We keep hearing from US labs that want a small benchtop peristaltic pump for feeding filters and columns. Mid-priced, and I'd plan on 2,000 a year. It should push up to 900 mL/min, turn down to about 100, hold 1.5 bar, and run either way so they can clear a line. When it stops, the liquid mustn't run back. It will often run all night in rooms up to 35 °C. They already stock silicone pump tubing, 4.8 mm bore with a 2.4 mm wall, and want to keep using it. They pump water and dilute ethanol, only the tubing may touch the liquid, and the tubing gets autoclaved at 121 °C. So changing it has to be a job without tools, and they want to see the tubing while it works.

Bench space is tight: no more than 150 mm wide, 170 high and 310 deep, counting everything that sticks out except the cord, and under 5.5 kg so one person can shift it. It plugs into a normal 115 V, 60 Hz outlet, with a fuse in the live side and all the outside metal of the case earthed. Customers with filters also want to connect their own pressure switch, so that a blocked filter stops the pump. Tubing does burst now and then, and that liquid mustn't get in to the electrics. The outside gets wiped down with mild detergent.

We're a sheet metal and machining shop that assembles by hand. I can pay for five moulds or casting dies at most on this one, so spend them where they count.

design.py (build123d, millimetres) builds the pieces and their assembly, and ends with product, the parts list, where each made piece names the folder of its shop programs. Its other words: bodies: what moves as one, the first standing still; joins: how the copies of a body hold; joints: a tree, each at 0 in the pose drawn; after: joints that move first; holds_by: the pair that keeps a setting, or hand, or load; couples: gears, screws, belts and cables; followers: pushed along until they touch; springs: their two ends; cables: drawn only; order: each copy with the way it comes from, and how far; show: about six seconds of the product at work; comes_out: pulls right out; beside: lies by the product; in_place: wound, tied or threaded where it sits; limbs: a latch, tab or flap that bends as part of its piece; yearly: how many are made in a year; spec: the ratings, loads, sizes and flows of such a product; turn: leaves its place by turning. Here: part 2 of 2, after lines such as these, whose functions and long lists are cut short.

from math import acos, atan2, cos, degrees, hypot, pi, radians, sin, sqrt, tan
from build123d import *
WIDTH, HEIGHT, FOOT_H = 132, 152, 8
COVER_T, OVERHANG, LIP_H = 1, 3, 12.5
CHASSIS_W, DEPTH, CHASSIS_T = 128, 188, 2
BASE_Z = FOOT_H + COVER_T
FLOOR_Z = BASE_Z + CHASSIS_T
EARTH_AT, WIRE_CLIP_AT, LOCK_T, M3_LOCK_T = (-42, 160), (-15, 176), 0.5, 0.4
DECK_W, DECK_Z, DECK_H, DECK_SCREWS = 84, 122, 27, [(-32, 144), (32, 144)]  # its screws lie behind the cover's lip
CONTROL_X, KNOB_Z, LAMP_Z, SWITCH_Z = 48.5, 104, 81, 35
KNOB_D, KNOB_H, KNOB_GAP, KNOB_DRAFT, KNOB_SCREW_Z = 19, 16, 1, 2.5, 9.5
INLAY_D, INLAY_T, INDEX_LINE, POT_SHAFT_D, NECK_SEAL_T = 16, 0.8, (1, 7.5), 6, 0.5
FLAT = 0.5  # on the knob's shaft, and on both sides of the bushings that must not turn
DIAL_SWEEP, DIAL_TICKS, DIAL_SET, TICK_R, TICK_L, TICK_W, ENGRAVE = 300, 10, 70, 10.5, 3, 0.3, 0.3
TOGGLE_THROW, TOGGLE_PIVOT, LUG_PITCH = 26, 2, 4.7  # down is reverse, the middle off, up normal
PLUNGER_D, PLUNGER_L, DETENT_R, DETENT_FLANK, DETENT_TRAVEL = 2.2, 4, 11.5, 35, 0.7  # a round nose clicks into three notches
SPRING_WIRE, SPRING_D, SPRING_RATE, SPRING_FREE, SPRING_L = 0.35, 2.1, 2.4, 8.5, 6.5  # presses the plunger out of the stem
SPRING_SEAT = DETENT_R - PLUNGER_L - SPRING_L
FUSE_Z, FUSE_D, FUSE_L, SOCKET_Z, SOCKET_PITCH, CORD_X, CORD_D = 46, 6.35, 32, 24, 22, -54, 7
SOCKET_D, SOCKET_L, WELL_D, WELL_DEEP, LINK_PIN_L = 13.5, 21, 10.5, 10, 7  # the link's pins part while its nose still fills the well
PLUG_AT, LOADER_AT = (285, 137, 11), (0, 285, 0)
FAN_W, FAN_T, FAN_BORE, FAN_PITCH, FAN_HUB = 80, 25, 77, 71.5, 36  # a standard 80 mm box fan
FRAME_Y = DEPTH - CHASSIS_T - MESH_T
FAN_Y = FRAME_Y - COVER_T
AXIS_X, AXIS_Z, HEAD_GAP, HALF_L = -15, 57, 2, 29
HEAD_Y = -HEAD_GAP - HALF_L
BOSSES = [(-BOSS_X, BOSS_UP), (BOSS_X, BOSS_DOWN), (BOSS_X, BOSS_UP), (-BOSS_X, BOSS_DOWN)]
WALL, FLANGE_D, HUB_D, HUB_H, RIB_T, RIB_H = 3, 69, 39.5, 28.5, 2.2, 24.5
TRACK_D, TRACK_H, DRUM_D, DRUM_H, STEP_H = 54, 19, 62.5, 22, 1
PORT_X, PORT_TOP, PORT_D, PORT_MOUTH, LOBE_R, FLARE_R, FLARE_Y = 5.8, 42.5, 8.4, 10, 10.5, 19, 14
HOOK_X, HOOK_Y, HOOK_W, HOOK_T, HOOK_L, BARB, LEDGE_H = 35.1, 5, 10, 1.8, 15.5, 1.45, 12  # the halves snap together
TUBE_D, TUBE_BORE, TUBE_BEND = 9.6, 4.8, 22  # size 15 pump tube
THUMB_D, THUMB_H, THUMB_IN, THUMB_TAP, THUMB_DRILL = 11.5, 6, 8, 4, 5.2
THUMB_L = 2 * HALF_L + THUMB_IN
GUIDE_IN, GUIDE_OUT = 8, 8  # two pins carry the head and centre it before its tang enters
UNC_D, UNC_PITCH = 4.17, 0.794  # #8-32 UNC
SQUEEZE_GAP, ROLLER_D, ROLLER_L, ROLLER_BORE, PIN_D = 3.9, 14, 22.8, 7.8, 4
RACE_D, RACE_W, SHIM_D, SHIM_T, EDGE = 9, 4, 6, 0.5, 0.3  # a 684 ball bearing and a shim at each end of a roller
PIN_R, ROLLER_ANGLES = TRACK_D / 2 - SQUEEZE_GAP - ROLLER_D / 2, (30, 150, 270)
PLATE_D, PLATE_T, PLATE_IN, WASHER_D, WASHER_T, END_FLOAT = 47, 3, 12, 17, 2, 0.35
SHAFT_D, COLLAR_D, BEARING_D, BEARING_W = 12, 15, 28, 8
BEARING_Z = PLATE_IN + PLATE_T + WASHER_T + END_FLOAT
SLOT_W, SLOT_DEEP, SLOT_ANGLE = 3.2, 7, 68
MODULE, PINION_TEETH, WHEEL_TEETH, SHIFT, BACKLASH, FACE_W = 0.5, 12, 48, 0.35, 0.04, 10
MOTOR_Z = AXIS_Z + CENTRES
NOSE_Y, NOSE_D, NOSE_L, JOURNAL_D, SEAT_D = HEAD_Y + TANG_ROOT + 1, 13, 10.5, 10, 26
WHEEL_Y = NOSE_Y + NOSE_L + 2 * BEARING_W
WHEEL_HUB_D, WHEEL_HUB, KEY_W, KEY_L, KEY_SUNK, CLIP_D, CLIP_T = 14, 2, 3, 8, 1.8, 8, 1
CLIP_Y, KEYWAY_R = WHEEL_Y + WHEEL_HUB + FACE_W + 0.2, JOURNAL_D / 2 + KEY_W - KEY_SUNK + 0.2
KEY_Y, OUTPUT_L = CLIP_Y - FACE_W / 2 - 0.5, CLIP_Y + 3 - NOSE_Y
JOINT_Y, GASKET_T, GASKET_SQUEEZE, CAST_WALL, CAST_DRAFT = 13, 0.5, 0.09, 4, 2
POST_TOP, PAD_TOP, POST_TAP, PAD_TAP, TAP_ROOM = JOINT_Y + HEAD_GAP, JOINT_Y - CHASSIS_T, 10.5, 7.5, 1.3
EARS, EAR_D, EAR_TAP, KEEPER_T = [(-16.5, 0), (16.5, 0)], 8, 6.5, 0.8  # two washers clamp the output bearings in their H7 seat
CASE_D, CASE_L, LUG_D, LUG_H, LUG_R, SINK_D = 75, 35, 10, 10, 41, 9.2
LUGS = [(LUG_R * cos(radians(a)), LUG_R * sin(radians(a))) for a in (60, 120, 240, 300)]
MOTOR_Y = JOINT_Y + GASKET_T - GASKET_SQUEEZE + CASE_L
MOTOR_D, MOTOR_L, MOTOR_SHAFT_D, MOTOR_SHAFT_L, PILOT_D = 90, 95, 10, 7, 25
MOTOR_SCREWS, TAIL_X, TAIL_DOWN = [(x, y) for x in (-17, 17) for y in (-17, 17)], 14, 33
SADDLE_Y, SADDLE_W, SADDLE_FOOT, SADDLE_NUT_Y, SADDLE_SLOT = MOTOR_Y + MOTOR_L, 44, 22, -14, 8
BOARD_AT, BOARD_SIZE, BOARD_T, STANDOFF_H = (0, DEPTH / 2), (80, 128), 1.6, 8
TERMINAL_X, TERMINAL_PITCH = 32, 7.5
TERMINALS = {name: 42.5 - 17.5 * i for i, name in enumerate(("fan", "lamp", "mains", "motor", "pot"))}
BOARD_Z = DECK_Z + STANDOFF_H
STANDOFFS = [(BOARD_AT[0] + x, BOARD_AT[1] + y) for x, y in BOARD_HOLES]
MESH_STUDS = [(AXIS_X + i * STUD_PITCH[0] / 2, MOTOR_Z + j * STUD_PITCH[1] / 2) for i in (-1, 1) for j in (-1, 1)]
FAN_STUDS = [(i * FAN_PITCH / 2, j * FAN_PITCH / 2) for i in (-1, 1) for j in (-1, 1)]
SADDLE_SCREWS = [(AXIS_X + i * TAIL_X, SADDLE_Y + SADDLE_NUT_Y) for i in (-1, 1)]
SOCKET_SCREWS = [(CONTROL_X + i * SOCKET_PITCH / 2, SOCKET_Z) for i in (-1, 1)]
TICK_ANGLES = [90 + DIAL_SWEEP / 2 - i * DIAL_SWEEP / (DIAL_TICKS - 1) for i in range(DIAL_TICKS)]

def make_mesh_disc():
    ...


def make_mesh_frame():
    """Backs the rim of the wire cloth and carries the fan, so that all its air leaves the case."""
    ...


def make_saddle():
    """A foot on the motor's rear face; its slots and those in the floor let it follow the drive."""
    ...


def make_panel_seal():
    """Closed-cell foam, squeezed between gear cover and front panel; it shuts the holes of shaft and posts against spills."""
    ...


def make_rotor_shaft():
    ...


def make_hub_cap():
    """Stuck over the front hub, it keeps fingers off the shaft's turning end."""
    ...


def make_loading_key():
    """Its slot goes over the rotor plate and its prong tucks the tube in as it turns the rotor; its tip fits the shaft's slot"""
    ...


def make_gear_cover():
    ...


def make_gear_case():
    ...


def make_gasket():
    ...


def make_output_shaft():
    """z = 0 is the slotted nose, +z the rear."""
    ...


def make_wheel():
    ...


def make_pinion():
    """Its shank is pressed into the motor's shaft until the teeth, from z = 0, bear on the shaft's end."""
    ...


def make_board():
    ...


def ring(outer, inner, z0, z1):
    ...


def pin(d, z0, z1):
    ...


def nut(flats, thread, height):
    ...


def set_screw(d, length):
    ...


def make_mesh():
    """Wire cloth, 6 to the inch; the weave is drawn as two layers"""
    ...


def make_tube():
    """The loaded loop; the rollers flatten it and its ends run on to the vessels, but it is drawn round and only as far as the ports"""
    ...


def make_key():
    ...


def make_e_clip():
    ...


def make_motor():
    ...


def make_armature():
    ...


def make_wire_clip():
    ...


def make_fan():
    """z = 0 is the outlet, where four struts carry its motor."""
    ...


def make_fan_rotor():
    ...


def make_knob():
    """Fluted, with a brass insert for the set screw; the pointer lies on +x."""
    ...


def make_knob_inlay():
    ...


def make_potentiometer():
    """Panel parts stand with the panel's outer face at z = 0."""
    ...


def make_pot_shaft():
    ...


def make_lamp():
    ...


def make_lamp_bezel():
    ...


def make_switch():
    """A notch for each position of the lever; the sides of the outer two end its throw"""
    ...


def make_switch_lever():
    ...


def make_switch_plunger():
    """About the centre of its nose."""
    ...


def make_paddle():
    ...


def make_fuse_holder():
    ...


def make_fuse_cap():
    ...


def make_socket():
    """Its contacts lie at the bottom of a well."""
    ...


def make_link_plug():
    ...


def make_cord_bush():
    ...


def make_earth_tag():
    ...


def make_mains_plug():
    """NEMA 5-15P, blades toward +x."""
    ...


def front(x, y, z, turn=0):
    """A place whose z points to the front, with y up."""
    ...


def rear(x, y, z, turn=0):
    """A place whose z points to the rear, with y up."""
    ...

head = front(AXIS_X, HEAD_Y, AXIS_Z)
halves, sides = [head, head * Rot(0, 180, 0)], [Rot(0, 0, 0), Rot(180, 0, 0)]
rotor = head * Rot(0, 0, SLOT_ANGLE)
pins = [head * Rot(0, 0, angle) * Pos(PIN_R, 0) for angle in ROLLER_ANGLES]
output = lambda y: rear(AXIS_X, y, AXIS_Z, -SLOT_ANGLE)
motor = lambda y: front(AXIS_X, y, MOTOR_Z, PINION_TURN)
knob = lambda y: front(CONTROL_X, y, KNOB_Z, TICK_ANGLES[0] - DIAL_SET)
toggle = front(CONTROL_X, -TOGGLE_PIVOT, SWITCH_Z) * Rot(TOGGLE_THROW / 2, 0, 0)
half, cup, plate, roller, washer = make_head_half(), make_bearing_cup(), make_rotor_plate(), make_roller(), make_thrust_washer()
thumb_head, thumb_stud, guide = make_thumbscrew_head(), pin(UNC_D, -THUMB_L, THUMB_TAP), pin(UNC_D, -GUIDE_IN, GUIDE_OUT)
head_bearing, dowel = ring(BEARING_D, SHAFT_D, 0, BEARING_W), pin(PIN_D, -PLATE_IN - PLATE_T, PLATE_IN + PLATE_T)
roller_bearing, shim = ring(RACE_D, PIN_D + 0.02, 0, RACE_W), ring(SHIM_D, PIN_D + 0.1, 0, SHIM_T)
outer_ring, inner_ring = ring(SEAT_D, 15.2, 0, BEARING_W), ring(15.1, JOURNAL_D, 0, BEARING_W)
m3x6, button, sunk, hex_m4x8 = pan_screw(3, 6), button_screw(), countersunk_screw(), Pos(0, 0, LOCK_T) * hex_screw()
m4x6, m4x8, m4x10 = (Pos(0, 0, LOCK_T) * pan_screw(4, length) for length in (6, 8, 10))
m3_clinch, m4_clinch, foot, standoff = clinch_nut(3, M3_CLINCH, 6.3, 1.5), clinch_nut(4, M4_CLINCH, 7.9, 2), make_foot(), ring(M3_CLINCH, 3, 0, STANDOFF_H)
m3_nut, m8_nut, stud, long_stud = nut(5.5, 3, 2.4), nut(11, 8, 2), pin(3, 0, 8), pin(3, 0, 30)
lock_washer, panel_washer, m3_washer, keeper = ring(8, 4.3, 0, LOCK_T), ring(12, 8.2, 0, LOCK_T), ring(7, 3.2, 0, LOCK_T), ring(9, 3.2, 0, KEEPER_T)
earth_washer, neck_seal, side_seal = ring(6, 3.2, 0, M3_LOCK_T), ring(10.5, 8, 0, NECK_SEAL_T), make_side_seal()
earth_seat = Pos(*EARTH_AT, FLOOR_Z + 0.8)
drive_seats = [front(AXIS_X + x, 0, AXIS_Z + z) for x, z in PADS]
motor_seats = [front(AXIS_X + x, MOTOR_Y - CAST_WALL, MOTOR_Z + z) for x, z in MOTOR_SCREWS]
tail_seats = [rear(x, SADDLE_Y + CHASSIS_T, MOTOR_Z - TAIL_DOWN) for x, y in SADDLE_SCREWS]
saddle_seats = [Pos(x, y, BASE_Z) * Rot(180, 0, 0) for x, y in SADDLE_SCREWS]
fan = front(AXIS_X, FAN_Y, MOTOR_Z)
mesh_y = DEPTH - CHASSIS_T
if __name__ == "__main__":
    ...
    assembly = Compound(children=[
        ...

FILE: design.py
        rear(AXIS_X, mesh_y, MOTOR_Z) * make_mesh(),  # Mesh-1
        rear(AXIS_X, mesh_y, MOTOR_Z) * make_mesh_disc(),  # Mesh disc-1
        *[front(x, DEPTH, z) * stud for x, z in MESH_STUDS],  # Mesh stud
        front(AXIS_X, FRAME_Y, MOTOR_Z) * make_mesh_frame(),  # Mesh frame-1
        *[front(x, FAN_Y - M3_LOCK_T, z) * m3_nut for x, z in MESH_STUDS],  # Mesh nut
        *[place * earth_washer for place in (*[front(x, FAN_Y, z) for x, z in MESH_STUDS], *[rear(x, DEPTH, z) for x, z in DECK_SCREWS])],  # Earth washer
        *[fan * Pos(x, y, -COVER_T) * long_stud for x, y in FAN_STUDS],  # Fan stud
        fan * make_fan(),  # Fan-1
        fan * make_fan_rotor(),  # Fan rotor-1
        *[fan * Pos(x, y, FAN_T) * m3_washer for x, y in FAN_STUDS],  # Fan washer
        *[fan * Pos(x, y, FAN_T + LOCK_T) * m3_nut for x, y in FAN_STUDS],  # Fan nut
        *[Pos(x, y, DECK_Z) * standoff for x, y in STANDOFFS],  # Standoff
        Pos(*BOARD_AT, BOARD_Z) * make_board(),  # Control board-1
        *[Pos(x, y, BOARD_Z + BOARD_T) * m3x6 for x, y in STANDOFFS],  # Board screw
        Pos(*EARTH_AT, BASE_Z) * pin(4, 0, 10),  # Earth stud-1
        Pos(*EARTH_AT, FLOOR_Z) * Rot(0, 0, 180) * make_earth_tag(),  # Earth tag-1
        earth_seat * Pos(0, 0, LOCK_T) * nut(7, 4, 3.2),  # Earth nut-1
        Pos(*WIRE_CLIP_AT, FLOOR_Z) * make_wire_clip(),  # Wire clip-1
        Pos(AXIS_X, SADDLE_Y, FLOOR_Z) * make_saddle(),  # Saddle-1
        *[Pos(x, y, FLOOR_Z + CHASSIS_T) * m4_clinch for x, y in SADDLE_SCREWS],  # Saddle nut
        *[place * m4x8 for place in saddle_seats],  # Saddle screw
        *[place * hex_m4x8 for place in tail_seats],  # Tail screw
        rear(AXIS_X, CHASSIS_T, AXIS_Z) * make_panel_seal(),  # Panel seal-1
        front(AXIS_X, JOINT_Y, AXIS_Z) * make_gear_cover(),  # Gear cover-1
        *[place * m4x8 for place in drive_seats],  # Drive screw
        rear(AXIS_X, JOINT_Y - GASKET_SQUEEZE / 2, MOTOR_Z) * make_gasket(),  # Gasket-1
        rear(AXIS_X, MOTOR_Y - CASE_L, MOTOR_Z) * make_gear_case(),  # Gear case-1
        *[front(AXIS_X + x, JOINT_Y - CAST_WALL, MOTOR_Z + z) * sunk for x, z in LUGS],  # Case screw
        *[head * Pos(x, y, -HALF_L) * guide for x, y in BOSSES[2:]],  # Guide pin
        *[output(WHEEL_Y - i * BEARING_W) * outer_ring for i in (1, 2)],  # Output bearing outer
        *[output(WHEEL_Y - i * BEARING_W) * inner_ring for i in (1, 2)],  # Output bearing inner
        *[rear(AXIS_X + x, WHEEL_Y, AXIS_Z + z) * keeper for x, z in EARS],  # Keeper washer
        *[rear(AXIS_X + x, WHEEL_Y + KEEPER_T, AXIS_Z + z) * m3x6 for x, z in EARS],  # Keeper screw
        output(NOSE_Y) * make_output_shaft(),  # Output shaft-1
        output(KEY_Y) * Pos(JOURNAL_D / 2 - KEY_SUNK, 0) * make_key(),  # Key-1
        output(WHEEL_Y + WHEEL_HUB) * make_wheel(),  # Wheel-1
        output(CLIP_Y) * make_e_clip(),  # Wheel clip-1
        front(AXIS_X, MOTOR_Y, MOTOR_Z) * make_motor(),  # Motor-1
        motor(MOTOR_Y) * make_armature(),  # Motor shaft-1
        *[place * m4x10 for place in motor_seats],  # Motor screw
        motor(MOTOR_Y - MOTOR_SHAFT_L) * make_pinion(),  # Pinion-1
        *[rear(CONTROL_X, CHASSIS_T, z) * panel_washer for z in (KNOB_Z, SWITCH_Z, LAMP_Z)],  # Panel washer
        *[front(CONTROL_X, 0, z) * neck_seal for z in (KNOB_Z, SWITCH_Z, LAMP_Z)],  # Neck seal
        front(CONTROL_X, 0, KNOB_Z) * make_potentiometer(),  # Potentiometer-1
        knob(0) * Rot(0, 0, 180) * make_pot_shaft(),  # Potentiometer shaft-1
        front(CONTROL_X, -NECK_SEAL_T, KNOB_Z) * m8_nut,  # Panel nut-1
        knob(-KNOB_GAP) * make_knob(),  # Knob-1
        knob(INLAY_T - KNOB_GAP - KNOB_H) * make_knob_inlay(),  # Knob inlay-1
        knob(-KNOB_GAP - KNOB_SCREW_Z) * Pos(FLAT - POT_SHAFT_D / 2 - 6, 0) * Rot(0, -90, 0) * set_screw(3, 6),  # Knob screw-1
        front(CONTROL_X, 0, LAMP_Z) * make_lamp(),  # Lamp-1
        front(CONTROL_X, 0, LAMP_Z) * make_lamp_bezel(),  # Lamp bezel-1
        rear(CONTROL_X, CHASSIS_T + LOCK_T, LAMP_Z) * m8_nut,  # Panel nut-2
        front(CONTROL_X, 0, SWITCH_Z) * make_switch(),  # Switch-1
        toggle * make_switch_lever(),  # Switch lever-1
        toggle * Pos(0, 0, -SPRING_SEAT - SPRING_L) * ring(SPRING_D, SPRING_D - 2 * SPRING_WIRE, 0, SPRING_L),  # Switch spring-1
        toggle * Pos(0, 0, -DETENT_R) * make_switch_plunger(),  # Switch plunger-1
        toggle * make_paddle(),  # Switch paddle-1
        front(CONTROL_X, -NECK_SEAL_T, SWITCH_Z) * ring(10.5, 8, 0, 2),  # Switch nut-1
        rear(CONTROL_X, DEPTH, FUSE_Z) * make_fuse_holder(),  # Fuse holder-1
        front(CONTROL_X, mesh_y, FUSE_Z) * nut(15, 12, 3),  # Fuse holder nut-1
        rear(CONTROL_X, DEPTH, FUSE_Z) * make_fuse_cap(),  # Fuse cap-1
        rear(CONTROL_X, DEPTH, FUSE_Z) * pin(FUSE_D, 10 - FUSE_L, 10),  # Fuse-1
        rear(CONTROL_X, DEPTH, SOCKET_Z) * make_socket(),  # Safety socket-1
        *[rear(x, DEPTH, z) * m3x6 for x, z in SOCKET_SCREWS],  # Socket screw
        rear(CONTROL_X, DEPTH, SOCKET_Z) * make_link_plug(),  # Link plug-1
        rear(CORD_X, DEPTH, SOCKET_Z) * make_cord_bush(),  # Cord bush-1
        Pos(PLUG_AT) * make_mains_plug(),  # Mains plug-1
        *[place * half for place in halves],  # Head half
        *[place * cup for place in halves],  # Bearing cup
        *[place * Pos(0, 0, BEARING_Z) * head_bearing for place in halves],  # Head bearing
        head * Pos(0, 0, HUB_H) * make_hub_cap(),  # Hub cap-1
        *[place * Pos(0, 0, PLATE_IN + PLATE_T) * washer for place in halves],  # Thrust washer
        rotor * make_rotor_shaft(),  # Rotor shaft-1
        *[head * Rot(0, 0, ROLLER_ANGLES[0]) * side * Pos(0, 0, PLATE_IN) * plate for side in sides],  # Rotor plate
        *[place * dowel for place in pins],  # Roller pin
        *[place * Pos(0, 0, -ROLLER_L / 2) * roller for place in pins],  # Roller
        *[place * side * Pos(0, 0, ROLLER_L / 2 - RACE_W) * roller_bearing for place in pins for side in sides],  # Roller bearing
        *[place * side * Pos(0, 0, PLATE_IN - SHIM_T) * shim for place in pins for side in sides],  # Roller shim
        head * make_tube(),  # Tube-1
        *[head * Pos(x, y, HALF_L) * thumb_head for x, y in BOSSES[:2]],  # Thumbscrew head
        *[head * Pos(x, y, HALF_L) * thumb_stud for x, y in BOSSES[:2]],  # Thumbscrew stud
        Pos(LOADER_AT) * make_loading_key(),  # Loading key-1
    ])


def copies(piece, count):
    return [f"{piece}-{i + 1}" for i in range(count)]


def made(folder, material, finish):
    return {"folder": folder, "material": material, "finish": finish}


def bought(name, finish, material, grams, **more):
    return {"bought": name, "finish": finish, "material": material, "grams": grams, **more}


def thread(d, pitch, z0, z1, at=(0, 0), male=True):
    return {"male": male, "d": d, "pitch": pitch, "from": [*at, z0], "to": [*at, z1]}


def put(what, way, travel):
    return {"put": what if isinstance(what, list) else [what], "from": way, "travel": travel}


def hinge(name, on, at, axis=(0, 1, 0), **more):
    return {"name": name, "type": "hinge", "on": on, "moves": name, "at": at, "axis": axis, **more}


def act(name, joint, to, grip, at, by, curve, hold="Cover-1", source="usual for such a part"):
    return {"act": name, "joint": joint, "from": curve[0][0], "to": to, "grip": grip, "at": at, "hold": hold, "by": by, "curve": curve, "source": source}


def wire(colour, *through, d=2):
    return {"d": d, "finish": f"{colour} plastic", "through": [["frame", at, way] for at, way in through]}


def lug(pole, row):
    """The tip of a lug of the switch; row 0 holds the commons."""
    return CONTROL_X + pole * LUG_PITCH, 18, SWITCH_Z + row * LUG_PITCH


def terminal(name, pole, x):
    """A wire rises beside the deck at x and enters a terminal of the control board."""
    y = BOARD_AT[1] + TERMINALS[name] + pole * TERMINAL_PITCH
    return ((x, y, DECK_Z - 4), ABOVE), ((TERMINAL_X + 4, y, BOARD_Z + BOARD_T + 3), LEFT)


FRONT, REAR, ABOVE, BELOW, LEFT, RIGHT = (0, -1, 0), (0, 1, 0), (0, 0, 1), (0, 0, -1), (-1, 0, 0), (1, 0, 0)
toward = lambda angle: (cos(radians(angle)), 0, sin(radians(angle)))
ROLLER_AT = [(Vector(AXIS_X, HEAD_Y, AXIS_Z) + Vector(toward(angle)) * PIN_R) for angle in ROLLER_ANGLES]
THUMB_AT = [(AXIS_X + x, HEAD_Y - HALF_L - THUMB_H / 2, AXIS_Z + z) for x, z in BOSSES[:2]]
STEM_WAY = Vector(REAR).rotate(Axis.X, TOGGLE_THROW / 2)
on_stem = lambda r: Vector(CONTROL_X, -TOGGLE_PIVOT, SWITCH_Z) + STEM_WAY * r
UNSCREWED = round(360 * (THUMB_IN + 0.5) / UNC_PITCH)
MOTOR_NAME = "permanent-magnet DC motor 90 V 90 W 2400 rpm with thermal cut-out, 90 mm, shaft bored for a plug-in pinion"
FAN_NAME = "axial box fan 115 V 12 W, 80 x 80 x 25, impedance protected"
KNOB_NAME = "fluted instrument knob 19 mm with aluminium cap and index line, for a 6 mm shaft"
POT_NAME = "sealed wirewound potentiometer 50k 5% 2 W, 24 mm, 6 mm insulated shaft, 300 degrees"
SWITCH_NAME = ("sealed paddle toggle switch, three poles, on-off-on, 125 V 6 A, operating force 4 N, "
               f"with its compression spring {SPRING_WIRE} x {SPRING_D} x {SPRING_FREE}, {SPRING_RATE} N/mm, free length {SPRING_FREE}")
FUSE_NAME = "panel fuse holder 6.3 x 32, 250 V, bayonet cap"
LAMP_NAME = "sealed neon indicator lamp 115 V 0.2 W, red, with resistor"
BUSH_IN, FUSE_GRIP = (CORD_X, DEPTH - 7, SOCKET_Z), (CONTROL_X, DEPTH + 16, FUSE_Z)
BRUSH_Y = MOTOR_Y + MOTOR_L - 12
HEAD_OPEN, LINK_OUT = HOOK_L + 0.5, WELL_DEEP + LINK_PIN_L + 1
HOOK_SWING = 3.5  # the ledges cam the hooks aside as the halves are pulled apart
HALF_GRIP = (AXIS_X, HEAD_Y - 10, AXIS_Z - DRUM_D / 2)
HALF_HELD = [["Head half-1", "Head half-2"], ["Head half-1", "Tube-1"], "tube flattened on the track by the rollers"]
CLICK = [(0.3, 4), (2.5, 4.1), (3.8, 4), (7, 0), (9.2, -2.1), (12.7, -2.1), (TOGGLE_THROW / 2, 0)]  # up a flank, over the crest and down into the next notch
LOCKS = copies("Toothed washer", 16)  # earth stud, then cover, drive, motor, tail and saddle screws

product = {
    "name": "Benchtop peristaltic pump",
    "yearly": 2000,
    "pieces": {
        "Chassis": made("chassis", "aluminium 5052-H32", "black paint"),
        "Cover": made("cover", "stainless steel 304", "stainless steel"),
        "Mesh disc": made("mesh_disc", "steel DC01", "black paint"),
        "Mesh frame": made("mesh_frame", "steel DC01", "black paint"),
        "Deck": made("deck", "aluminium 5052-H32", "aluminium"),
        "Panel seal": made("panel_seal", "foam", "black rubber"),
        "Saddle": made("saddle", "aluminium 5052-H32", "aluminium"),
        "Control board": made("control_board", "FR4", "green plastic"),
        "Gear cover": {**made("gear_cover", "aluminium A380", "aluminium"),
                       "threads": [thread(UNC_D, UNC_PITCH, POST_TOP, POST_TOP - POST_TAP, at, False) for at in BOSSES]},
        "Gear case": made("gear_case", "aluminium A380", "aluminium"),
        "Gasket": made("gasket", "card", "#8a5a3c plastic"),  # oil-proof gasket paper
        "Output shaft": made("output_shaft", "stainless steel 303", "stainless steel"),
        "Wheel": made("wheel", "alloy steel 42CrMo4", "blackened steel"),
        "Pinion": made("pinion", "alloy steel 42CrMo4", "blackened steel"),
        "Head half": made("head_half", "PC", "clear"),
        "Bearing cup": made("bearing_cup", "acetal (POM)", "#cfc6ae plastic"),
        "Thrust washer": made("thrust_washer", "acetal (POM)", "white plastic"),
        "Rotor shaft": made("rotor_shaft", "stainless steel 303", "stainless steel"),
        "Rotor plate": made("rotor_plate", "steel DC01", "zinc steel"),
        "Roller": made("roller", "stainless steel 303", "stainless steel"),
        "Thumbscrew head": {**made("thumbscrew_head", "stainless steel 303", "stainless steel"), "threads": [thread(UNC_D, UNC_PITCH, 0, THUMB_TAP, male=False)]},
        "Loading key": made("loading_key", "stainless steel 304", "stainless steel"),
        "Hub cap": made("hub_cap", "stainless steel 304", "stainless steel"),
        "Thumbscrew stud": bought("stainless threaded stud #8-32 x 70", "stainless steel", "stainless steel 304", 6, threads=[thread(UNC_D, UNC_PITCH, -THUMB_L, THUMB_TAP)]),
        "Guide pin": bought("stainless headless shank screw #8-32 x 16", "stainless steel", "stainless steel 303", 2, threads=[thread(UNC_D, UNC_PITCH, -GUIDE_IN, 0)]),
        "Tube": bought("silicone pump tube size 15, 4.8 x 2.4", "clear", "silicone", 10, tube=TUBE_D),
        # Head and roller bearings are each drawn as one ring in which the shaft or pin turns; the head bearing's black is its seals
        "Head bearing": bought("sealed stainless ball bearing S6001-2RS, 12 x 28 x 8", "blackened steel", "stainless steel 440C", 21),
        "Roller bearing": bought("sealed stainless ball bearing S684-2RS, 4 x 9 x 4", "steel", "stainless steel 440C", 1),
        "Roller shim": bought("stainless shim washer 4 x 6 x 0.5", "stainless steel", "stainless spring steel 301", 0.06),
        "Roller pin": bought("hardened ground stainless dowel 4 h6 x 30", "stainless steel", "stainless steel 420", 2.9),
        "Output bearing outer": {"bought": "BEARING 6000"},  # sealed; they keep in the gears' grease, which is not drawn
        "Output bearing inner": {"bought": "BEARING 6000"},
        "Key": bought("parallel key DIN 6885 A 3 x 3 x 8", "steel", "steel C45", 0.5),
        "Wheel clip": {"bought": "DIN6799 8"},
        "Motor": bought(MOTOR_NAME, "black paint", "mild steel S235", 2140, threads=[
            *[thread(4, 0.7, 0, -8, at, False) for at in MOTOR_SCREWS], *[thread(4, 0.7, -MOTOR_L, 8 - MOTOR_L, (x, -TAIL_DOWN), False) for x in (-TAIL_X, TAIL_X)]]),
        "Motor shaft": bought(MOTOR_NAME, "steel", "alloy steel 42CrMo4", 60),
        "Fan": bought(FAN_NAME, "black paint", "aluminium A380", 220),
        "Fan rotor": bought(FAN_NAME, "black plastic", "PBT-GF30 V0", 30),
        "Knob": bought(KNOB_NAME, "black plastic", "bakelite", 9,
                       threads=[{"male": False, "d": 3, "pitch": 0.5, "from": [-KNOB_D / 2, 0, KNOB_SCREW_Z], "to": [-POT_SHAFT_D / 2, 0, KNOB_SCREW_Z]}]),
        "Knob inlay": bought(KNOB_NAME, "aluminium", "aluminium 5052-H32", 0.4),
        "Mesh": bought("woven steel wire cloth, 6 mesh, 0.8 wire", "black paint", "mild steel S235", 17),
        "Potentiometer": bought(POT_NAME, "zinc steel", "steel DC01", 15, threads=[thread(8, 0.75, 5, -CHASSIS_T)]),
        "Potentiometer shaft": bought(POT_NAME, "black plastic", "PA6-GF30", 1),
        "Panel nut": bought("panel nut M8 x 0.75", "chrome", "brass C360", 1, threads=[thread(8, 0.75, 0, 2, male=False)]),
        "Lamp": bought(LAMP_NAME, "#e3173a plastic", "PC", 2),
        "Lamp bezel": bought(LAMP_NAME, "chrome", "brass C360", 2, threads=[thread(8, 0.75, 0, -9)]),
        "Switch": bought(SWITCH_NAME, "black plastic", "PBT-GF30 V0", 5, threads=[thread(8, 0.75, 3, -CHASSIS_T)]),
        "Switch lever": bought(SWITCH_NAME, "blackened steel", "brass C360", 0.7),
        "Switch plunger": bought(SWITCH_NAME, "white plastic", "PA6 V0", 0.02),  # greased; the contacts that it rocks are not drawn
        "Switch spring": bought(SWITCH_NAME, "steel", "spring steel", 0.06),
        "Switch paddle": bought("push-on paddle cap for a toggle switch", "black plastic", "PA6", 0.3),
        "Switch nut": bought("round dress nut M8 x 0.75", "chrome", "brass C360", 0.6, threads=[thread(8, 0.75, 0, 2, male=False)]),
        "Fuse holder": bought(FUSE_NAME, "black plastic", "PBT-GF30 V0", 9, threads=[thread(12, 1, 0, -10)]),
        "Fuse cap": bought(FUSE_NAME, "black plastic", "PBT-GF30 V0", 4),
        "Fuse holder nut": bought("panel nut M12 x 1", "zinc steel", "steel DC01", 2, threads=[thread(12, 1, 0, 3, male=False)]),
        "Fuse": bought("slow cartridge fuse 6.3 x 32, 1.5 A 250 V", "clear", "glass", 2),
        "Safety socket": bought("two-pole flanged panel socket with recessed contacts, 125 V 5 A", "black plastic", "bakelite", 7,
                                threads=[thread(3, 0.5, -CHASSIS_T, -5, (x - CONTROL_X, 0), False) for x, z in SOCKET_SCREWS]),
        "Link plug": bought("two-pole shorting plug 125 V 5 A", "black plastic", "bakelite", 8),
        "Cord bush": bought("snap-in strain relief bushing for 7 mm cord and a double-D hole", "black plastic", "PA6", 1),
        "Mains plug": bought("mains plug NEMA 5-15P, moulded on a three-core cord", "black plastic", "PVC", 30),
        "Earth tag": bought("crimp ring terminal M4", "zinc steel", "copper", 1),
        "Toothed washer": bought("toothed lock washer DIN 6797 A 4.3", "zinc steel", "spring steel", 0.1),
        "Earth stud": {"bought": "STUD M4x10"},
        "Earth nut": {"bought": "ISO4032 M4"},
        "Clinch nut": {"bought": "CLINCH M4"},
        "Standoff": {"bought": "STANDOFF M3x8"},
        "Mesh stud": {"bought": "STUD M3x8"},
        "Fan stud": {"bought": "STUD M3x30"},
        "Saddle nut": {"bought": "CLINCH M4"},
        "Deck nut": {"bought": "CLINCH M3"},
        "Panel washer": bought("internal tooth lock washer 8.2 x 12 x 0.5", "zinc steel", "spring steel", 0.2),
        "Fan washer": {"bought": "ISO7089 M3"},
        "Earth washer": bought("toothed lock washer DIN 6797 A 3.2", "zinc steel", "spring steel", 0.05),
        # Drawn stretched over the neck, whose flats it also closes; the seals inside the three controls are not drawn
        "Neck seal": bought("flat silicone ring 7 x 10 x 0.5", "black rubber", "silicone", 0.02),
        "Side seal": bought("neutral-cure silicone sealant", "black rubber", "silicone", 0.3),
        "Wire clip": bought("self-adhesive cable clip 7 mm", "white plastic", "PA6", 1),
        "Keeper washer": bought("large washer ISO 7093 M3", "zinc steel", "steel DC01", 0.4),
        # The set screw, guide pins, case screws, M3 screws and M3 nuts go in with thread locker, which is not drawn; those on earth washers go in without
        "Keeper screw": {"bought": "ISO7045 M3x6"},
        "Deck screw": {"bought": "ISO7380 M3x8", "finish": "blackened steel"},
        "Mesh nut": {"bought": "ISO4032 M3"},
        "Fan nut": {"bought": "ISO4032 M3"},
        "Foot": {"bought": "FOOT 16x8"},
        "Cover screw": {"bought": "ISO7045 M4x6"},
        "Drive screw": {"bought": "ISO7045 M4x8", "finish": "blackened steel"},
        "Case screw": {"bought": "ISO10642 M4x12"},
        "Tail screw": {"bought": "ISO4017 M4x8"},
        "Saddle screw": {"bought": "ISO7045 M4x8"},
        "Motor screw": {"bought": "ISO7045 M4x10"},
        "Board screw": {"bought": "ISO7045 M3x6"},
        "Socket screw": {"bought": "ISO7045 M3x6"},
        "Knob screw": {"bought": "ISO4026 M3x6"},
    },
    "bodies": {
        "frame": ["Chassis-1"],
        "motor": ["Motor shaft-1", "Pinion-1"],
        "fan": ["Fan rotor-1"],
        "output": ["Output shaft-1", "Key-1", "Wheel-1", "Wheel clip-1", *copies("Output bearing inner", 2)],
        "head": ["Head half-2", "Bearing cup-2", "Head bearing-2", "Tube-1"],
        "front half": ["Head half-1", "Bearing cup-1", "Head bearing-1", "Hub cap-1"],
        "rotor": ["Rotor shaft-1", *copies("Rotor plate", 2), *copies("Roller pin", 3), *copies("Roller shim", 6), *copies("Thrust washer", 2)],
        **{f"roller {i}": [f"Roller-{i}", f"Roller bearing-{2 * i - 1}", f"Roller bearing-{2 * i}"] for i in (1, 2, 3)},
        **{f"thumbscrew {i}": [f"Thumbscrew head-{i}", f"Thumbscrew stud-{i}"] for i in (1, 2)},
        "speed": ["Potentiometer shaft-1", "Knob-1", "Knob inlay-1", "Knob screw-1"],
        "switch": ["Switch lever-1", "Switch paddle-1", "Switch spring-1"],
        "detent": ["Switch plunger-1"],
        "fuse cap": ["Fuse cap-1", "Fuse-1"],
        "link": ["Link plug-1"],
    },
    "joins": [
        *[[c, "Chassis-1", "press"] for c in copies("Clinch nut", 4) + copies("Mesh stud", 4) + ["Earth stud-1"]],
        *[[c, "Deck-1", "press"] for c in copies("Deck nut", 4) + copies("Standoff", 5)],
        *[[c, "Saddle-1", "press"] for c in copies("Saddle nut", 2)],
        *[[c, "Mesh frame-1", "press"] for c in copies("Fan stud", 4)],
        *[[c, "Cover-1", "glue"] for c in copies("Foot", 4)],
        *[[c, "Mesh-1", "weld"] for c in ("Mesh disc-1", "Mesh frame-1")],  # resistance welded
        ["Wire clip-1", "Chassis-1", "glue"],
        *[[c, "Chassis-1", "glue"] for c in copies("Side seal", 2)],
        ["Hub cap-1", "Head half-1", "glue"],
        ["Cord bush-1", "Chassis-1", "snap"],
        *[[f"Thumbscrew stud-{i}", f"Thumbscrew head-{i}", "glue"] for i in (1, 2)],  # high-strength thread locker
        ["Switch paddle-1", "Switch lever-1", "press"],
        ["Pinion-1", "Motor shaft-1", "press"],  # pressed in while the shaft stands on its rear end
        ["Fuse-1", "Fuse cap-1", "press"],  # a spring clip in the cap holds it
        *[[f"{a}-{i}", b.format(i), "press"] for i in (1, 2) for a, b in (
            ("Output bearing inner", "Output shaft-1"), ("Bearing cup", "Head half-{}"), ("Head bearing", "Bearing cup-{}"), ("Rotor plate", "Rotor shaft-1"))],
        *[[p, c, "press"] for p in copies("Roller pin", 3) for c in copies("Rotor plate", 2)],
        *[[f"Roller bearing-{i + 1}", f"Roller-{i // 2 + 1}", "press"] for i in range(6)],
    ],
    "joints": [
        hinge("motor", "frame", (AXIS_X, MOTOR_Y, MOTOR_Z)),
        hinge("fan", "frame", (AXIS_X, FAN_Y, MOTOR_Z)),
        hinge("output", "frame", (AXIS_X, WHEEL_Y, AXIS_Z)),
        *[{"name": f"thumbscrew {i + 1}", "type": "screw", "on": "frame", "moves": f"thumbscrew {i + 1}", "at": at, "axis": FRONT,
           "pitch": UNC_PITCH, "range": [0, UNSCREWED], "comes_out": True} for i, at in enumerate(THUMB_AT)],
        {"name": "head", "type": "slide", "on": "frame", "moves": "head", "at": (AXIS_X, HEAD_Y, AXIS_Z), "axis": FRONT, "range": [0, GUIDE_OUT],
         "comes_out": True, "after": {"thumbscrew 1": UNSCREWED, "thumbscrew 2": UNSCREWED}},
        {"name": "front half", "type": "slide", "on": "head", "moves": "front half", "at": (AXIS_X, HEAD_Y, AXIS_Z), "axis": FRONT, "range": [0, HEAD_OPEN],
         "comes_out": True, "holds_by": ["Head half-1", "Head half-2"],
         "after": {"thumbscrew 1": UNSCREWED, "thumbscrew 2": UNSCREWED, "hook 1": HOOK_SWING, "hook 2": HOOK_SWING}},
        hinge("rotor", "head", (AXIS_X, HEAD_Y, AXIS_Z)),
        *[hinge(f"roller {i + 1}", "rotor", at) for i, at in enumerate(ROLLER_AT)],
        hinge("speed", "frame", (CONTROL_X, 0, KNOB_Z), range=[-DIAL_SET, DIAL_SWEEP - DIAL_SET], holds_by=["Potentiometer shaft-1", "Potentiometer-1"]),
        hinge("switch", "frame", (CONTROL_X, -TOGGLE_PIVOT, SWITCH_Z), LEFT, range=[0, TOGGLE_THROW], holds_by=["Switch plunger-1", "Switch-1"]),
        {"name": "detent", "type": "slide", "on": "switch", "moves": "detent", "at": on_stem(DETENT_R), "axis": -STEM_WAY, "range": [0, DETENT_TRAVEL]},
        # The cap's bayonet lets it slide only once it has turned, and contact springs hold the link plug; neither is drawn
        {"name": "fuse cap", "type": "turn-slide", "on": "frame", "moves": "fuse cap", "at": (CONTROL_X, DEPTH, FUSE_Z), "axis": REAR,
         "range": {"slide": [0, FUSE_L], "turn": [0, 45]}, "comes_out": True, "holds_by": ["Fuse cap-1", "Fuse holder-1"]},
        {"name": "link", "type": "slide", "on": "frame", "moves": "link", "at": (CONTROL_X, DEPTH, SOCKET_Z), "axis": REAR, "range": [0, LINK_OUT], "comes_out": True},
    ],
    "followers": [{"joint": "detent", "between": ["Switch plunger-1", "Switch-1"], "toward": -1}],
    "springs": [{"copy": "Switch spring-1", "from": ["switch", on_stem(SPRING_SEAT)], "to": ["detent", on_stem(SPRING_SEAT + SPRING_L)]}],
    "limbs": [{"name": f"hook {i}", "of": f"Head half-{i}", "box": [[HOOK_X - 2, HOOK_Y - HOOK_W, -HOOK_L - 1], [HOOK_X + 3, HOOK_Y + HOOK_W, -0.1]],
               "at": (AXIS_X + side * (HOOK_X + HOOK_T / 2), HEAD_Y, AXIS_Z + HOOK_Y), "axis": BELOW, "range": [0, HOOK_SWING]} for i, side in ((1, 1), (2, -1))],
    "couples": [
        {"follows": "output", "drive": "motor", "ratio": -PINION_TEETH / WHEEL_TEETH, "between": ["Wheel-1", "Pinion-1"]},
        {"follows": "rotor", "drive": "output", "ratio": 1, "between": ["Rotor shaft-1", "Output shaft-1"]},  # a tang in a slot, not gears
        *[{"follows": f"roller {i}", "drive": "rotor", "ratio": -PIN_R / (ROLLER_D / 2) - 1, "between": [f"Roller-{i}", "Tube-1"], "friction": True} for i in (1, 2, 3)],
    ],
    "cables": [
        {"d": CORD_D, "finish": "black rubber", "through": [["frame", at, way] for at, way in (
            (BUSH_IN, REAR), ((CORD_X, DEPTH + 12, SOCKET_Z), REAR), ((-25, 248, 5), (1, 0.6, -0.1)), ((40, 260, 3.5), (1, -0.2, 0)), ((96, 224, 3.5), (1, -1.1, 0)),
            ((126, 182, 3.5), (1, -0.9, 0)), ((172, 154, 3.5), (1, -0.4, 0)), ((242, 137, 3.5), (1, -0.05, 0)), (PLUG_AT, RIGHT))]},
        wire("green", (BUSH_IN, FRONT), ((CORD_X - 2, 142, SOCKET_Z - 4), FRONT), ((CORD_X + 4, 132, FLOOR_Z + 5), RIGHT), ((EARTH_AT[0], EARTH_AT[1] - 14.5, FLOOR_Z + 2), REAR)),
        wire("black", (BUSH_IN, FRONT), ((WIRE_CLIP_AT[0], WIRE_CLIP_AT[1] + 1.2, FLOOR_Z + 6), RIGHT), ((34, 150, 28), (0.6, -1, 0.6)), ((CONTROL_X, DEPTH - 31, FUSE_Z), REAR)),
        wire("white", (BUSH_IN, FRONT), ((WIRE_CLIP_AT[0], WIRE_CLIP_AT[1] - 1.2, FLOOR_Z + 6), RIGHT), ((36, 138, 28), (0.5, -1, 0.5)), *terminal("mains", 0, 54)),
        wire("black", ((CONTROL_X, DEPTH - 31, FUSE_Z - 4.5), FRONT), ((CONTROL_X, DEPTH - SOCKET_L - 5, SOCKET_Z + 3), REAR)),
        wire("black", ((CONTROL_X, DEPTH - SOCKET_L - 5, SOCKET_Z - 3), FRONT), ((61, 136, 34), FRONT), ((61, 45, 34), FRONT), (lug(1, 0), FRONT)),
        wire("black", (lug(1, -1), REAR), ((CONTROL_X + 9, 22, SWITCH_Z), ABOVE), (lug(1, 1), FRONT), d=1.5),
        wire("black", (lug(1, 1), REAR), ((57, 80, 52), (0, 1, 0.6)), *terminal("mains", 1, 57)),
        wire("black", ((CONTROL_X, 27, LAMP_Z - 1.5), REAR), ((61, 105, 88), (0, 1, 0.4)), *terminal("lamp", 1, 60), d=1.5),
        wire("white", ((CONTROL_X, 27, LAMP_Z + 1.5), REAR), ((61, 100, 92), (0, 1, 0.4)), *terminal("lamp", 0, 60), d=1.5),
        wire("yellow", ((CONTROL_X, 19, KNOB_Z - 8), REAR), *terminal("pot", 0, 50), d=1.5),
        wire("yellow", ((CONTROL_X + 5, 19, KNOB_Z - 8), REAR), *terminal("pot", 1, 54), d=1.5),
        *[wire(colour, ((AXIS_X + FAN_W / 2, FAN_Y - 8 - 4 * pole, MOTOR_Z + 24 + 4 * pole), RIGHT), *terminal("fan", pole, 52), d=1.5) for pole, colour in enumerate(("white", "black"))],
        # Two poles of the switch cross the motor's leads
        wire("red", (lug(0, 1), REAR), ((50, 68, 54), (0, 1, 0.6)), *terminal("motor", 1, 51)),
        wire("blue", (lug(-1, 1), REAR), ((45, 62, 54), (0, 1, 0.6)), *terminal("motor", 0, 48)),
        wire("red", (lug(0, 1), REAR), ((CONTROL_X - LUG_PITCH / 2, 22, SWITCH_Z), BELOW), (lug(-1, -1), FRONT), d=1.5),
        wire("blue", (lug(-1, 1), REAR), ((CONTROL_X - LUG_PITCH / 2, 26, SWITCH_Z), BELOW), (lug(0, -1), FRONT), d=1.5),
        wire("red", ((AXIS_X + MOTOR_D / 2, BRUSH_Y - 10, MOTOR_Z + 2), RIGHT), ((41, 100, 60), (0, -1, -0.5)), (lug(0, 0), FRONT)),
        wire("blue", ((AXIS_X + MOTOR_D / 2, BRUSH_Y - 14, MOTOR_Z + 2), RIGHT), ((37, 100, 60), (0, -1, -0.5)), (lug(-1, 0), FRONT)),
    ],
    "order": [
        {"put": ["Chassis-1"]},
        put(copies("Clinch nut", 4), ABOVE, 5),
        put("Earth stud-1", BELOW, 12),
        put(copies("Mesh stud", 4) + ["Cord bush-1"], REAR, 10),
        put("Mains plug-1", ABOVE, 10),  # comes moulded on the cord, which is fitted with its bush
        put(["Earth tag-1", "Wire clip-1"], ABOVE, 12),
        put(LOCKS[0], ABOVE, 12),
        put("Earth nut-1", ABOVE, 12),
        put("Safety socket-1", FRONT, 6),
        put(copies("Socket screw", 2), REAR, 10),
        put(["Fuse holder-1"], REAR, 35),
        put("Fuse holder nut-1", FRONT, 32),
        {"group": "fan frame", "steps": [{"put": ["Mesh frame-1"]}, put(copies("Fan stud", 4), REAR, 32)]},
        {"group": "guard", "steps": [{"put": ["Mesh-1"]}, put("Mesh disc-1", REAR, 5), put("@fan frame", FRONT, 5)]},
        put("@guard", FRONT, 12),
        put(copies("Earth washer", 6)[:4], FRONT, 8),
        put(copies("Mesh nut", 4), FRONT, 8),
        put(["Fan-1", "Fan rotor-1"], FRONT, 32),
        put(copies("Fan washer", 4), FRONT, 6),
        put(copies("Fan nut", 4), FRONT, 6),
        {"group": "output", "steps": [
            {"put": ["Gear cover-1"]},
            put(["Output bearing outer-2", "Output bearing inner-2"], REAR, 20),
            put(["Output bearing outer-1", "Output bearing inner-1"], REAR, 12),
            put(copies("Keeper washer", 2), REAR, 5),
            put(copies("Keeper screw", 2), REAR, 10),
            put("Output shaft-1", FRONT, 45),
            put("Key-1", toward(180 + SLOT_ANGLE), 4),
            put("Wheel-1", REAR, 16),
            put("Wheel clip-1", toward(SLOT_ANGLE), 14),
            put("Gasket-1", REAR, 30)]},
        {"group": "saddle", "steps": [{"put": ["Saddle-1"]}, put(copies("Saddle nut", 2), ABOVE, 5)]},
        {"group": "drive", "steps": [
            {"put": ["Motor-1", "Motor shaft-1"]},
            put("Pinion-1", FRONT, 14),
            put("Gear case-1", FRONT, 40),
            put(LOCKS[8:12], FRONT, 40),
            put(copies("Motor screw", 4), FRONT, 40),
            put("@output", FRONT, 35),
            put(copies("Case screw", 4), FRONT, 20),
            put("Panel seal-1", FRONT, 16),
            put("@saddle", REAR, 25),
            put(LOCKS[12:14], REAR, 5),
            put(copies("Tail screw", 2), REAR, 10)]},
        {"put": ["@drive"], "path": [(0, 4.5, 0), (0, 0, 145)]},
        put(LOCKS[5:8], FRONT, 5),
        put(copies("Drive screw", 3) + copies("Guide pin", 2), FRONT, 10),
        put(LOCKS[14:], BELOW, 5),
        put(copies("Saddle screw", 2), BELOW, 10),
        {"group": "potentiometer", "steps": [{"put": ["Potentiometer-1", "Potentiometer shaft-1"]}, put("Panel washer-1", FRONT, 18)]},
        {"group": "toggle", "steps": [{"put": ["Switch-1", "Switch lever-1", "Switch spring-1", "Switch plunger-1"]}, put("Panel washer-2", FRONT, 18)]},
        put("@potentiometer", REAR, 18),
        put("@toggle", REAR, 18),
        {"group": "lamp", "steps": [{"put": ["Lamp-1", "Lamp bezel-1"]}, put("Neck seal-3", REAR, 30)]},
        put("@lamp", FRONT, 30),
        put(copies("Neck seal", 3)[:2], FRONT, 22),
        put(["Panel nut-1", "Switch nut-1"], FRONT, 22),
        put("Switch paddle-1", (0, -1, -tan(radians(TOGGLE_THROW / 2))), 8),

        put("Panel washer-3", REAR, 28),
        put("Panel nut-2", REAR, 28),
        put(["Knob-1", "Knob inlay-1"], FRONT, 16),
        put("Knob screw-1", toward(TICK_ANGLES[0] - DIAL_SET + 180), 8),
        {"group": "fuse", "steps": [{"put": ["Fuse cap-1"]}, put("Fuse-1", FRONT, 12)]},
        put("@fuse", REAR, 35),
        put("Link plug-1", REAR, 20),
        {"group": "deck", "steps": [
            {"put": ["Deck-1"]},
            put(copies("Deck nut", 4)[:2], REAR, 5),
            put(copies("Deck nut", 4)[2:], FRONT, 5),
            put(copies("Standoff", 5), BELOW, 10),
            put("Control board-1", ABOVE, 12),
            put(copies("Board screw", 5), ABOVE, 12)]},
        put("@deck", ABOVE, 32),
        put(copies("Deck screw", 4)[:2], FRONT, 10),
        put(copies("Earth washer", 6)[4:], REAR, 10),
        put(copies("Deck screw", 4)[2:], REAR, 10),
        put("Cover-1", FRONT, 215),
        put(copies("Side seal", 2), FRONT, 10),
        put(LOCKS[1:5], BELOW, 5),
        put(copies("Cover screw", 4) + copies("Foot", 4), BELOW, 10),
        *[{"group": f"roller {i}", "steps": [{"put": [f"Roller-{i}"]}, put(f"Roller bearing-{2 * i - 1}", FRONT, 10), put(f"Roller bearing-{2 * i}", REAR, 10)]} for i in (1, 2, 3)],
        {"group": "rotor", "steps": [
            {"put": ["Rotor shaft-1"]},
            put("Rotor plate-2", REAR, 32),
            put(copies("Roller pin", 3), FRONT, 8),
            put(copies("Roller shim", 6)[1::2], FRONT, 32),
            *[put(f"@roller {i}", FRONT, 32) for i in (1, 2, 3)],
            put(copies("Roller shim", 6)[::2], FRONT, 5),
            put("Rotor plate-1", FRONT, 15),
            put("Thrust washer-1", FRONT, 12),
            put("Thrust washer-2", REAR, 28)]},
        {"group": "front half", "steps": [{"put": ["Head half-1"]}, put("Bearing cup-1", REAR, 30), put("Head bearing-1", REAR, 26), put("Hub cap-1", FRONT, 10)]},
        {"group": "head", "steps": [
            {"put": ["Head half-2"]},
            put("Bearing cup-2", FRONT, 30),
            put("Head bearing-2", FRONT, 26),
            put("@rotor", FRONT, 45),
            {"put": ["Tube-1"], "in_place": "wound"},
            put("@front half", FRONT, 26)]},
        put("@head", FRONT, 15),
        *[{"group": f"thumbscrew {i}", "steps": [{"put": [f"Thumbscrew head-{i}"]}, put(f"Thumbscrew stud-{i}", REAR, 6)]} for i in (1, 2)],
        *[put(f"@thumbscrew {i}", FRONT, 70) for i in (1, 2)],
        put("Loading key-1", ABOVE, 10),
    ],
    "beside": ["Loading key-1"],
    "show": [
        {"light": True, "seconds": 0.1},
        {"move": {"motor": 1440, "fan": 2160}, "seconds": 1.5, "steady": True},
        {"move": {"switch": TOGGLE_THROW / 2}, "seconds": 0.3},
        {"light": False, "seconds": 0.4},
        {"move": {"switch": TOGGLE_THROW}, "seconds": 0.3},
        {"light": True, "seconds": 0.1},
        {"move": {"speed": 150, "motor": 360, "fan": 3240}, "seconds": 0.9},
        {"move": {"motor": -4320, "fan": 7200}, "seconds": 2.6, "steady": True},
    ],
    "spec": {
        "size": [None, None, HEIGHT], "grams": 4600, "volts": 115, "watts": 75, "rpm": 600, "bar": 1.7, "range_c": [0, 40],
        "wetted": ["Tube-1"], "meets": ["water", "ethanol", "autoclave"],
        # In normal running the rotor turns clockwise and draws in at the right port; reverse swaps the ports
        "flows": [{"of": "water", "bar": 1.7, "bore": TUBE_BORE, "in": (AXIS_X + PORT_X, HEAD_Y, AXIS_Z + PORT_TOP - 1), "out": (AXIS_X - PORT_X, HEAD_Y, AXIS_Z + PORT_TOP - 1)}],
        "work": [{"drive": "motor", "by": "motor", "out": "rotor", "travel": 90, "newtons": 640, "rated": 360}],
        "loads": [{"joint": "output", "newton_metres": 0.64}, {"in": "Tube-1", "bar": 2.7}],
        "acts": [
            act("undo thumbscrew", "thumbscrew 1", UNSCREWED, "Thumbscrew head-1", THUMB_AT[0], [["Thumbscrew head-1", "Head half-1"], ["Thumbscrew stud-1", "Gear cover-1"]],
                [[0, 0], [3, 200], [40, 8], [UNSCREWED, 4]]),
            act("pull head off", "head", GUIDE_OUT, "Head half-2", (AXIS_X, HEAD_Y + 10, AXIS_Z - DRUM_D / 2), [["Head half-2", "Guide pin-1"], ["Rotor shaft-1", "Output shaft-1"]],
                [[0, 0], [0.5, 0.15], [GUIDE_OUT - 1, 0.15], [GUIDE_OUT, 0]], source="worked"),
            act("open head", "front half", HEAD_OPEN, "Head half-1", HALF_GRIP, HALF_HELD, [[0, 0], [0.4, 28], [1, 12], [8, 7], [LEDGE_H, 5], [HEAD_OPEN, 0]], "Head half-2", "worked"),
            act("snap head shut", "front half", 0, "Head half-1", HALF_GRIP, HALF_HELD, [[HEAD_OPEN, 0], [13, 14], [LEDGE_H, 6], [4, 12], [0.8, 40], [0, 15]], "Head half-2", "worked"),
            act("switch from reverse through off to normal", "switch", TOGGLE_THROW, "Switch paddle-1", (CONTROL_X, -15, SWITCH_Z - 3), ["Switch spring-1", ["Switch plunger-1", "Switch-1"]],
                [[0, 0], *[[start + angle, force] for start in (0, TOGGLE_THROW / 2) for angle, force in CLICK]], source="worked"),
            act("set speed", "speed", DIAL_SWEEP - DIAL_SET, "Knob-1", (CONTROL_X, -11, KNOB_Z), ["wiper and grease in the bought potentiometer"], [[0, 0], [2, 20], [DIAL_SWEEP - DIAL_SET - 2, 18], [DIAL_SWEEP - DIAL_SET, 30]]),
            act("pull link plug", "link", LINK_OUT, "Link plug-1", (CONTROL_X, DEPTH + 18, SOCKET_Z), ["contact springs in the bought socket"], [[0, 0], [0.5, 10], [LINK_PIN_L - 2, 7], [LINK_PIN_L, 0.5], [LINK_OUT, 0]]),
            act("unlock fuse cap", "fuse cap.turn", 45, "Fuse cap-1", FUSE_GRIP, ["bayonet and spring in the bought fuse holder"], [[0, 0], [5, 60], [15, 30], [45, 20]]),
            act("draw fuse", "fuse cap.slide", FUSE_L, "Fuse cap-1", FUSE_GRIP, ["end spring in the bought fuse holder"], [[0, -4], [2, 0], [FUSE_L, 0]]),
        ],
    },
}
